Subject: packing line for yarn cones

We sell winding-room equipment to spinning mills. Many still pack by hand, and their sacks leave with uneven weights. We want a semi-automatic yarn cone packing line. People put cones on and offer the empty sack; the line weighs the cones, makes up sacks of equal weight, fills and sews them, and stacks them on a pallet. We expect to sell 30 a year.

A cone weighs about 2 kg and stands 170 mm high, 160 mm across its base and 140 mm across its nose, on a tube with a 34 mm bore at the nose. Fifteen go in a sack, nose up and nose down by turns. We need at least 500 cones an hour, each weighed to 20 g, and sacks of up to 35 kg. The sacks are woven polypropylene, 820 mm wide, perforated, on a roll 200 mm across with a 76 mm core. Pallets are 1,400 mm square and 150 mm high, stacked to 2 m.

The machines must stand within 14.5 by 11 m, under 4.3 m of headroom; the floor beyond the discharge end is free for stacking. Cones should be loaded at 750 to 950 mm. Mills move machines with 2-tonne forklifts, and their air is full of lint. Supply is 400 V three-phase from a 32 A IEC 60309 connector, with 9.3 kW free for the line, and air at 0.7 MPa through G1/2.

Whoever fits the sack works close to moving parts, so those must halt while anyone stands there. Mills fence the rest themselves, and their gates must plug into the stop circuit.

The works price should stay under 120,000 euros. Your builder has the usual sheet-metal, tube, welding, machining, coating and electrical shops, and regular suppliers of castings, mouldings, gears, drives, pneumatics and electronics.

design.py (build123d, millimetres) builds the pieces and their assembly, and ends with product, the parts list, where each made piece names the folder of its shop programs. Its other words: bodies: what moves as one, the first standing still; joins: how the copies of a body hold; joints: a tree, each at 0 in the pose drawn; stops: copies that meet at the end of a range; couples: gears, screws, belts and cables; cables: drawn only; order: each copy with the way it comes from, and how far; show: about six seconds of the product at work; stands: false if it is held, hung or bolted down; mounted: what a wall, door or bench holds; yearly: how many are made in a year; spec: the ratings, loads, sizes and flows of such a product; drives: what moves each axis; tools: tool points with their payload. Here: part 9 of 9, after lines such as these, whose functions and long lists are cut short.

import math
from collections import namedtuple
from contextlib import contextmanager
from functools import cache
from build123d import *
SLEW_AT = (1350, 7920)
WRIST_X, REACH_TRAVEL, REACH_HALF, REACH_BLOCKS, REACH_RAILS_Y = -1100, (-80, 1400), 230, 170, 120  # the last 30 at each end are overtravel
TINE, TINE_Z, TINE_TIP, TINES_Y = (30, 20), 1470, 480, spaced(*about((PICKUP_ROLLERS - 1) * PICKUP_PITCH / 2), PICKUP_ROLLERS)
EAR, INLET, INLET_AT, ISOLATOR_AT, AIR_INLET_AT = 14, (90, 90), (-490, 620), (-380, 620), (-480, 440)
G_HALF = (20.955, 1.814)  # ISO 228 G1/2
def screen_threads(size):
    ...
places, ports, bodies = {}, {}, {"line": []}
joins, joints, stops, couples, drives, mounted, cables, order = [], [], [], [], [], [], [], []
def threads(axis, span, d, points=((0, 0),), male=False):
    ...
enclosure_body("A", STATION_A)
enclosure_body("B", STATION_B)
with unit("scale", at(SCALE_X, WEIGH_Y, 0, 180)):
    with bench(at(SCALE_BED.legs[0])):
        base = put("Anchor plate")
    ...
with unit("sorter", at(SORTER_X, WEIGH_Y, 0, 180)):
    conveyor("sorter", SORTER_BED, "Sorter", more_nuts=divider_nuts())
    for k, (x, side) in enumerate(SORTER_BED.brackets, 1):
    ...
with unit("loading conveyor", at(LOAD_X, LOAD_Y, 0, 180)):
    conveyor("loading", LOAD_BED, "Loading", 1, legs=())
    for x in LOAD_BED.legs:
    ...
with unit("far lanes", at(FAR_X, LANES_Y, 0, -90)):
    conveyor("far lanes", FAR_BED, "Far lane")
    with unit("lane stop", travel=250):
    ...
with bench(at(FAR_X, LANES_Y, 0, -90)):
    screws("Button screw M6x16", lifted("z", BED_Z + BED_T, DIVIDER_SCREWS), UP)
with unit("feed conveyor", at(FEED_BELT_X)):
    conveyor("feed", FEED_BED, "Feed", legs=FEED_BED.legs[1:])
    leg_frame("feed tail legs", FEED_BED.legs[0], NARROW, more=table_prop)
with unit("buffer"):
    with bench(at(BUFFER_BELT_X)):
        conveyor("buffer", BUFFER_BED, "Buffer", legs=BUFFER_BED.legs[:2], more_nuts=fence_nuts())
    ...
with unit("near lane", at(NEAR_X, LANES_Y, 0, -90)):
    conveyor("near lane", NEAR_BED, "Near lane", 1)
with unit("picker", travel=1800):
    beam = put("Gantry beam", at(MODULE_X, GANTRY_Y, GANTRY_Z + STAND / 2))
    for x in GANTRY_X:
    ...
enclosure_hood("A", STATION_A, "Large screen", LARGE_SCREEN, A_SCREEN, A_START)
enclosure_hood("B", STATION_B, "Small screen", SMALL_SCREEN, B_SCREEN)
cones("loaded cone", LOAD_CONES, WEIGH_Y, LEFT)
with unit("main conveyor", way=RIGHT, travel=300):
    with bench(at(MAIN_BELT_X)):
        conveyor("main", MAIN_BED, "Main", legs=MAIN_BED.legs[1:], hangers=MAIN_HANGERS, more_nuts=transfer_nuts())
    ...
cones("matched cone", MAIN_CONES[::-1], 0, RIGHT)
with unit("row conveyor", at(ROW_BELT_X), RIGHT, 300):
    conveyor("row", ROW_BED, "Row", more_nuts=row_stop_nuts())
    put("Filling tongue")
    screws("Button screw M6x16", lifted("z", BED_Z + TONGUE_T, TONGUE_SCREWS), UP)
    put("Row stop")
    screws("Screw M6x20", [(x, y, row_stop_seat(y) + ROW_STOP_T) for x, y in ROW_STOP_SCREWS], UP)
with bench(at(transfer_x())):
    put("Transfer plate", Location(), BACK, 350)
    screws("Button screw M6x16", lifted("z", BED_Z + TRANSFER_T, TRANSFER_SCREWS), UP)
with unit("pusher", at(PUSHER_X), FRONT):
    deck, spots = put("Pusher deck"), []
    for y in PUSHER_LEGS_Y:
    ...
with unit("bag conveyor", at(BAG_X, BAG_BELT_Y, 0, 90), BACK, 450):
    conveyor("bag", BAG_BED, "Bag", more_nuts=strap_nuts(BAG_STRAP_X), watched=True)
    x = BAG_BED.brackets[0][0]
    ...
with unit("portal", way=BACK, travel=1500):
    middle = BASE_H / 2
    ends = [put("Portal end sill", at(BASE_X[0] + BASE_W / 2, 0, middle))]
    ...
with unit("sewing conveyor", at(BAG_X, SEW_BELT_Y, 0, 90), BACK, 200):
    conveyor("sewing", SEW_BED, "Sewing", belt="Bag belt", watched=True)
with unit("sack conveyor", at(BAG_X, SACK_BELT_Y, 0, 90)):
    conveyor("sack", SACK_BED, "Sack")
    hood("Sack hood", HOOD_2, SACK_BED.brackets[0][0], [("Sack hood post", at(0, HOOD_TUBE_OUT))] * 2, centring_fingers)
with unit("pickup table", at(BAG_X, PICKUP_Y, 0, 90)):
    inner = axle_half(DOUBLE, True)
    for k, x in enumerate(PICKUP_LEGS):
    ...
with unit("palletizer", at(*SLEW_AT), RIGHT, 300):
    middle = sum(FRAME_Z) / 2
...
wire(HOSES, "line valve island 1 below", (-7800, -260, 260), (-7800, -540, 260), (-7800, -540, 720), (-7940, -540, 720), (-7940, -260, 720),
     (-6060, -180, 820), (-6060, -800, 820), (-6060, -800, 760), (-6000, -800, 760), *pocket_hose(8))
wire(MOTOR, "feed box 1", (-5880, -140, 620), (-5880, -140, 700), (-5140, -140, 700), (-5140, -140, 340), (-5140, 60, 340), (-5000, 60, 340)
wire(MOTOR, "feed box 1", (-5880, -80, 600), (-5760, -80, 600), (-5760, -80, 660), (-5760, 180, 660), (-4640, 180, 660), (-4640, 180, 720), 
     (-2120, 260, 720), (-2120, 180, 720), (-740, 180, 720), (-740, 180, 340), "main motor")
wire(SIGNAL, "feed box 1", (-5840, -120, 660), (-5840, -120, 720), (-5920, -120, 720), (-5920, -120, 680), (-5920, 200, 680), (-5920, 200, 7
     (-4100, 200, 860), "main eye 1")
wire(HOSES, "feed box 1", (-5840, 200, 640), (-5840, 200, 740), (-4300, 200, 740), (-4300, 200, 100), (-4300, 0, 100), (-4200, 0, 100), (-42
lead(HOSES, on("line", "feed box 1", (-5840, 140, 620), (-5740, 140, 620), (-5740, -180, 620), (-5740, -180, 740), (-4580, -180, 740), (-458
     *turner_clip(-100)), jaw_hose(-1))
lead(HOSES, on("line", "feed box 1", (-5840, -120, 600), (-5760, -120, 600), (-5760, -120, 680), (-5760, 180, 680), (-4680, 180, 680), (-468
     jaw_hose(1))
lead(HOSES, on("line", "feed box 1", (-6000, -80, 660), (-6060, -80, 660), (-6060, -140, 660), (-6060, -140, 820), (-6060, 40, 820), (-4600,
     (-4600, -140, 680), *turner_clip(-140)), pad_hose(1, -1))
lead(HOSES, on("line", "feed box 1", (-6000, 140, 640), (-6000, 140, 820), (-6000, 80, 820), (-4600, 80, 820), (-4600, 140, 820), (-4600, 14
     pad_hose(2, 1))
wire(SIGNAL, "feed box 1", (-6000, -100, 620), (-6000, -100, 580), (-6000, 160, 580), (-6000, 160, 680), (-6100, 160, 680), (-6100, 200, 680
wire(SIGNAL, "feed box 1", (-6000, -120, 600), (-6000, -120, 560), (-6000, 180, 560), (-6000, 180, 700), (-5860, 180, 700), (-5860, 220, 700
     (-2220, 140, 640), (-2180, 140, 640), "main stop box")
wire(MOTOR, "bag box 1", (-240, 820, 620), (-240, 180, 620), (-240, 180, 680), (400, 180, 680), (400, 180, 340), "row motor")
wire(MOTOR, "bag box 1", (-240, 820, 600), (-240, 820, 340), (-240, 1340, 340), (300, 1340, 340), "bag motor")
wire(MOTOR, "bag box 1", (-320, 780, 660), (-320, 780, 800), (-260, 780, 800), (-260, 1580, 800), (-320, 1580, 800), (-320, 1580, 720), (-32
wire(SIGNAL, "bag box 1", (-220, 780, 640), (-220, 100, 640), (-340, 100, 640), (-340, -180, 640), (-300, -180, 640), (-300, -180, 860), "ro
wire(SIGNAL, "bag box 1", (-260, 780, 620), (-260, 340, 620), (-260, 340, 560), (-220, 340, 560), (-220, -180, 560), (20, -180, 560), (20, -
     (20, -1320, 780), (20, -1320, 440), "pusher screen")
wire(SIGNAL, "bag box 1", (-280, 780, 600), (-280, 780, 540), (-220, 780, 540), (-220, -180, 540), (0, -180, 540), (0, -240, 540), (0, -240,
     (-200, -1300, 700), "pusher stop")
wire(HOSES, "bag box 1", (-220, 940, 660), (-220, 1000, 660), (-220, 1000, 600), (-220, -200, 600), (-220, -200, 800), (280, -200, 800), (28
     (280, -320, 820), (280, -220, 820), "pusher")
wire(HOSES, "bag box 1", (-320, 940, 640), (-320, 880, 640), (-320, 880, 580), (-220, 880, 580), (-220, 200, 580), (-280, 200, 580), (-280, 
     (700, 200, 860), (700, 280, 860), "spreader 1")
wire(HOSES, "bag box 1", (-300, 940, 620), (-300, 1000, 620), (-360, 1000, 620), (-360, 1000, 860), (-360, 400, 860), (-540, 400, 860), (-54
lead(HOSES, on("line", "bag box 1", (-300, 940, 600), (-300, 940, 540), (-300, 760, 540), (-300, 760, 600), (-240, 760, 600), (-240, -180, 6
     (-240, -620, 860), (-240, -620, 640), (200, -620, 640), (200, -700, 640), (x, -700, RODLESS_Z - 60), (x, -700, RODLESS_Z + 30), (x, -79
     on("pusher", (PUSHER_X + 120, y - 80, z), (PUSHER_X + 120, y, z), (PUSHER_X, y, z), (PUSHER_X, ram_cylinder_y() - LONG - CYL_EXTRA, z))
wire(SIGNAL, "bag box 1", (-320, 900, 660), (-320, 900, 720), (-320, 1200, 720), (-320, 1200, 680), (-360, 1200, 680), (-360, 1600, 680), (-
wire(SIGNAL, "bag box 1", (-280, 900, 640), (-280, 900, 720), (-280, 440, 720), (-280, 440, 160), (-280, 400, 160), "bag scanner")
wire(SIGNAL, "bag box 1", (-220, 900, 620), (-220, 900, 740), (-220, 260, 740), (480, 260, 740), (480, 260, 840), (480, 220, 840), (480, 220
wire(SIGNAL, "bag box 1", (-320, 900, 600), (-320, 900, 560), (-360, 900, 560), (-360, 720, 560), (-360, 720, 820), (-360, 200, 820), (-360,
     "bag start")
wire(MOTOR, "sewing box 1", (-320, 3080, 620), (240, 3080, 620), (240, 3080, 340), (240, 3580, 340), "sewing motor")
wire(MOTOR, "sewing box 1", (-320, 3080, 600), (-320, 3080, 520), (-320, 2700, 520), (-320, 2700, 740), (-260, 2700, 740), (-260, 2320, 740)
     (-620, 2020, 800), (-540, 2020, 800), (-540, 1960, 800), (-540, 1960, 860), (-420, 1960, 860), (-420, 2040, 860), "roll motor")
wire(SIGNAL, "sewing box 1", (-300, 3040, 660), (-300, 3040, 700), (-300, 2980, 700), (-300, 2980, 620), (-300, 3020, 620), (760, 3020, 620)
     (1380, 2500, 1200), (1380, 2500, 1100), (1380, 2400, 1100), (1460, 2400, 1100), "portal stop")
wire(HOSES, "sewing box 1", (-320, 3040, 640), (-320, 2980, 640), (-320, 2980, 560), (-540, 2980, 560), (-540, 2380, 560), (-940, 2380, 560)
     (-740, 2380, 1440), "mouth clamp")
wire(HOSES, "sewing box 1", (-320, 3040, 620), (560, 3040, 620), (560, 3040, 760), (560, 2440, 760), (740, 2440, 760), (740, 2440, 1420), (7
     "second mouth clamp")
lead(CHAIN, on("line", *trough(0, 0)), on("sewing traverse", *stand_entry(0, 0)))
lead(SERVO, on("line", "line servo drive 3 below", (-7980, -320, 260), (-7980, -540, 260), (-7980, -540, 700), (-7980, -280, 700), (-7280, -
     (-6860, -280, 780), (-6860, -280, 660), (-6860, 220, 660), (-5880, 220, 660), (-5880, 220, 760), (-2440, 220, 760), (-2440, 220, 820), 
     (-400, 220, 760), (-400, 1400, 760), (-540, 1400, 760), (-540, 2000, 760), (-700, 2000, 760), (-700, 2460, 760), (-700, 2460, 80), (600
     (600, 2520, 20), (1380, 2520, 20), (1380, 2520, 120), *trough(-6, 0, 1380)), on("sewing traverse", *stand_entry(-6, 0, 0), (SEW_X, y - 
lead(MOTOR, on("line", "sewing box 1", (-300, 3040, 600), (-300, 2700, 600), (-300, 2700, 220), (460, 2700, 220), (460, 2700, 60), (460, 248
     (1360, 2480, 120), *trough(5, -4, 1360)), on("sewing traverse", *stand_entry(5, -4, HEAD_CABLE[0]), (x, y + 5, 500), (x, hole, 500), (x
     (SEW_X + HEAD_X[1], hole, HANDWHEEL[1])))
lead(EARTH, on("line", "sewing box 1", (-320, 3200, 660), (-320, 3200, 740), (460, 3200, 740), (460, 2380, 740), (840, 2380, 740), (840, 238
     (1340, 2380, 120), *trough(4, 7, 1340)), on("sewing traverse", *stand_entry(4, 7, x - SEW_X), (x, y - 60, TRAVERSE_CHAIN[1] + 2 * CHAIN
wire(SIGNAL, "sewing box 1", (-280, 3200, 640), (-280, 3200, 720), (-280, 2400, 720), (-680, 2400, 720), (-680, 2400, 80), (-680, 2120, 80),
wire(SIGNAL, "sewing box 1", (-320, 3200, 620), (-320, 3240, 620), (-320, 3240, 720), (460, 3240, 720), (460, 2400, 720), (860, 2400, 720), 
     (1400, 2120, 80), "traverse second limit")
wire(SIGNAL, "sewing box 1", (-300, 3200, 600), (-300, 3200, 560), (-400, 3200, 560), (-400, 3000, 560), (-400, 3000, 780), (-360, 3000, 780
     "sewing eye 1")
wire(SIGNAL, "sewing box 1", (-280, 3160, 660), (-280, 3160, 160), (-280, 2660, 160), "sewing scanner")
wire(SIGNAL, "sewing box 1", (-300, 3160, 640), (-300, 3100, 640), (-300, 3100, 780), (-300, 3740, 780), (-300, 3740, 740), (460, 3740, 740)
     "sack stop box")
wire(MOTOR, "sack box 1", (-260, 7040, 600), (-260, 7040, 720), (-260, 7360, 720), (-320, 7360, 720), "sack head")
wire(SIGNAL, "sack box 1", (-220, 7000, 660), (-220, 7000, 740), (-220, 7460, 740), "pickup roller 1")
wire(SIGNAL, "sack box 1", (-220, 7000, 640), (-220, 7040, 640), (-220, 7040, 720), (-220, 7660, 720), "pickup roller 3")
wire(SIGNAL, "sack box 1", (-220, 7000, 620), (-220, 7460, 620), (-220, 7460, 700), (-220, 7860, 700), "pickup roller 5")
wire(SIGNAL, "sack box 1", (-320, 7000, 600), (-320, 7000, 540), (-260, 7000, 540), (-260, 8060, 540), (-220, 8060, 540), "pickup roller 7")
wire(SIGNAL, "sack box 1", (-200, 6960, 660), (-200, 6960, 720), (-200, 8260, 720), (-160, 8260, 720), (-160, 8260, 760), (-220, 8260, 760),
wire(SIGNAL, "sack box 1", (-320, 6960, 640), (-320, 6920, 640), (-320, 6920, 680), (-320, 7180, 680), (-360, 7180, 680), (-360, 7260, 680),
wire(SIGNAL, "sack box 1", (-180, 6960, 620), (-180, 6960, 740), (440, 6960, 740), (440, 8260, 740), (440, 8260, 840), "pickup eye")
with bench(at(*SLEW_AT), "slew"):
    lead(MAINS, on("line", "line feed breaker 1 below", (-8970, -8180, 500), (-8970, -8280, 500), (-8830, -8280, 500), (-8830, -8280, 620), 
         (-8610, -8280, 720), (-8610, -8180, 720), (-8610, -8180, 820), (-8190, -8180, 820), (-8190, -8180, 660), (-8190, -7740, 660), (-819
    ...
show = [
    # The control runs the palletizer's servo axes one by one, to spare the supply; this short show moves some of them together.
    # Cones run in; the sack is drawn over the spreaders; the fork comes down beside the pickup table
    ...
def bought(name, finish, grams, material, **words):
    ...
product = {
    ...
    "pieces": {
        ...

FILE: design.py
        "Isolator": bought("lockable rotary isolator switch 400 V 32 A, four poles", "#e2c11c plastic", 240, "PA6", threads=threads(*screen_threads(INLET))),
        "Air inlet": bought("bulkhead union G1/2 to 12 mm tube", "nickel", 130, "brass", threads=threads("z", (0, -14), 22,
            male=True) + [{"male": False, "d": G_HALF[0], "pitch": G_HALF[1], "from": [0, 0, 20], "to": [0, 0, 6]}]),
        "Fork valve": bought("5/3 solenoid valve 24 V 3 W, closed in the middle", "#b9bcc0 plastic", 420, "aluminium"),
        "Large servo drive": bought("servo amplifier 400 V, 1.5 kW, 16 A peak, safe torque off, brake output", "#2c2e31 plastic", 2400, "aluminium"),
        "Bolt M8x40": {"bought": "ISO4017 M8x40"},
        "Bolt M8x80": {"bought": "ISO4017 M8x80"},
        "Button screw M6x10": {"bought": "ISO7380 M6x10"},
        "Button screw M6x16": {"bought": "ISO7380 M6x16"},
        "Button screw M8x12": {"bought": "ISO7380 M8x12"},
        "Button screw M8x16": {"bought": "ISO7380 M8x16"},
        "Button screw M8x20": {"bought": "ISO7380 M8x20"},
        "Lock nut": {"bought": "ISO4035 M16"},
        "Nut M8": {"bought": "ISO4032 M8"},
        "Nut M12": {"bought": "ISO4032 M12"},
        "Screw M10x25": {"bought": "ISO4762 M10x25"},
        "Screw M10x30": {"bought": "ISO4762 M10x30"},
        "Screw M12x40": {"bought": "ISO4762 M12x40"},
        "Screw M12x65": {"bought": "ISO4762 M12x65"},
        "Screw M16x40": {"bought": "ISO4762 M16x40"},
        "Screw M3x6": {"bought": "ISO4762 M3x6"},
        "Screw M4x16": {"bought": "ISO4762 M4x16"},
        "Screw M4x8": {"bought": "ISO4762 M4x8"},
        "Screw M5x20": {"bought": "ISO4762 M5x20"},
        "Screw M6x20": {"bought": "ISO4762 M6x20"},
        "Screw M6x30": {"bought": "ISO4762 M6x30"},
        "Screw M6x55": {"bought": "ISO4762 M6x55"},
        "Screw M6x85": {"bought": "ISO4762 M6x85"},
        "Screw M8x25": {"bought": "ISO4762 M8x25"},
        "Screw M8x30": {"bought": "ISO4762 M8x30"},
        "Set screw M6x10": {"bought": "ISO4026 M6x10"},
        "Washer M10": {"bought": "ISO7089 M10"},
        "Washer M8": bought("washer ISO 7093 8", "zinc steel", 6, "steel"),
        "Washer M16": {"bought": "ISO7089 M16"},
        "Wheel bearing inner": {"bought": "BEARING 6204"},
        "Wheel bearing outer": {"bought": "BEARING 6204"},
    },
    "bodies": bodies,
    "joins": joins,
    "joints": joints,
    "stops": stops,
    "couples": couples,
    "drives": drives,
    "order": order,
    "stands": False,
    "mounted": mounted,  # anchored to the floor

    # Supply: 400 V three-phase, 32 A, by MAINS (5 x 6 mm2) from the inlet through the isolator to the main switch, which is the 32 A breaker; POWER (4 x 6 mm2) goes on from
    #   it as far as the next breaker or fuse, and BRANCH (4 x 1.5) behind breakers of 10 A or less. Air at 0.6 MPa comes from the G1/2 inlet through the air unit.
    # 400 V drive rail, behind two safety contactors: the starter bank (15 x 2.4 A) feeds nine geared motors (0.8 A), five drum motors (0.4 A) and the sewing head (1.1 A)
    #   by TRUNK (34 x 0.5 mm2) and MOTOR (4 x 0.75); the breakers (10 A) feed three amplifiers (9 A peak) for picker x, picker y and the traverse, by SERVO (power, brake, encoder).
    # 400 V palletizer feed: the feed breaker (20 A) and MAINS to its own switch, contactors and breakers; two large amplifiers (16 A peak) for slew and lift, two small for
    #   reach and wrist. The amplifiers' 24 V outputs lift the brakes of traverse, slew, lift and reach. An EARTH lead runs unbroken from bar to bar, through the slewing ring.
    # 24 V, 20 A in each cabinet, behind a control breaker (6 A): PLC, fan and boards by PANEL; screens, field boxes, valves, scanners and motor rollers by CONTROL, fused at
    #   the terminal strip, limit switches and the float sensor reach a field box, an interface board or the PLC by SIGNAL (eyes in a row share one lead), reed
    #   switches the field boxes by HOSES; the boards' outputs switch the dump valve and the fork valve. The load cell has its own screened lead.
    # Stop circuit: eight buttons, two gate sockets and two scanners in series, on two channels, through CONTROL to the safety relays. These drop the contactors and the amplifiers' torque, the
    #   brakes and rod locks fall in, and the air is dumped. Feet in the scanners' fields must halt only bagger and portal, until the bagger's start button is pressed; that needs a relay, contactors and a dump valve of their own, which are still missing. A limit switch
    #   stops its amplifier. The mill fences the palletizer and the turner, and plugs its gates into the stop boxes, which are outside the fence; the fence is left off
    "cables": cables,
    "tools": [{"on": "Tine-5", "at": [SLEW_AT[0] + WRIST_X + 210, SLEW_AT[1], TINE_Z + TINE[1]], "payload_kg": 35}],  # a sack of 15 cones
    "show": show,
    "spec": {"size": [12850, 9915, 3825], "grams": 3500000,
             "volts": 400, "watts": 9300, "mates": [["Air inlet-1", "G1/2"]]},
}
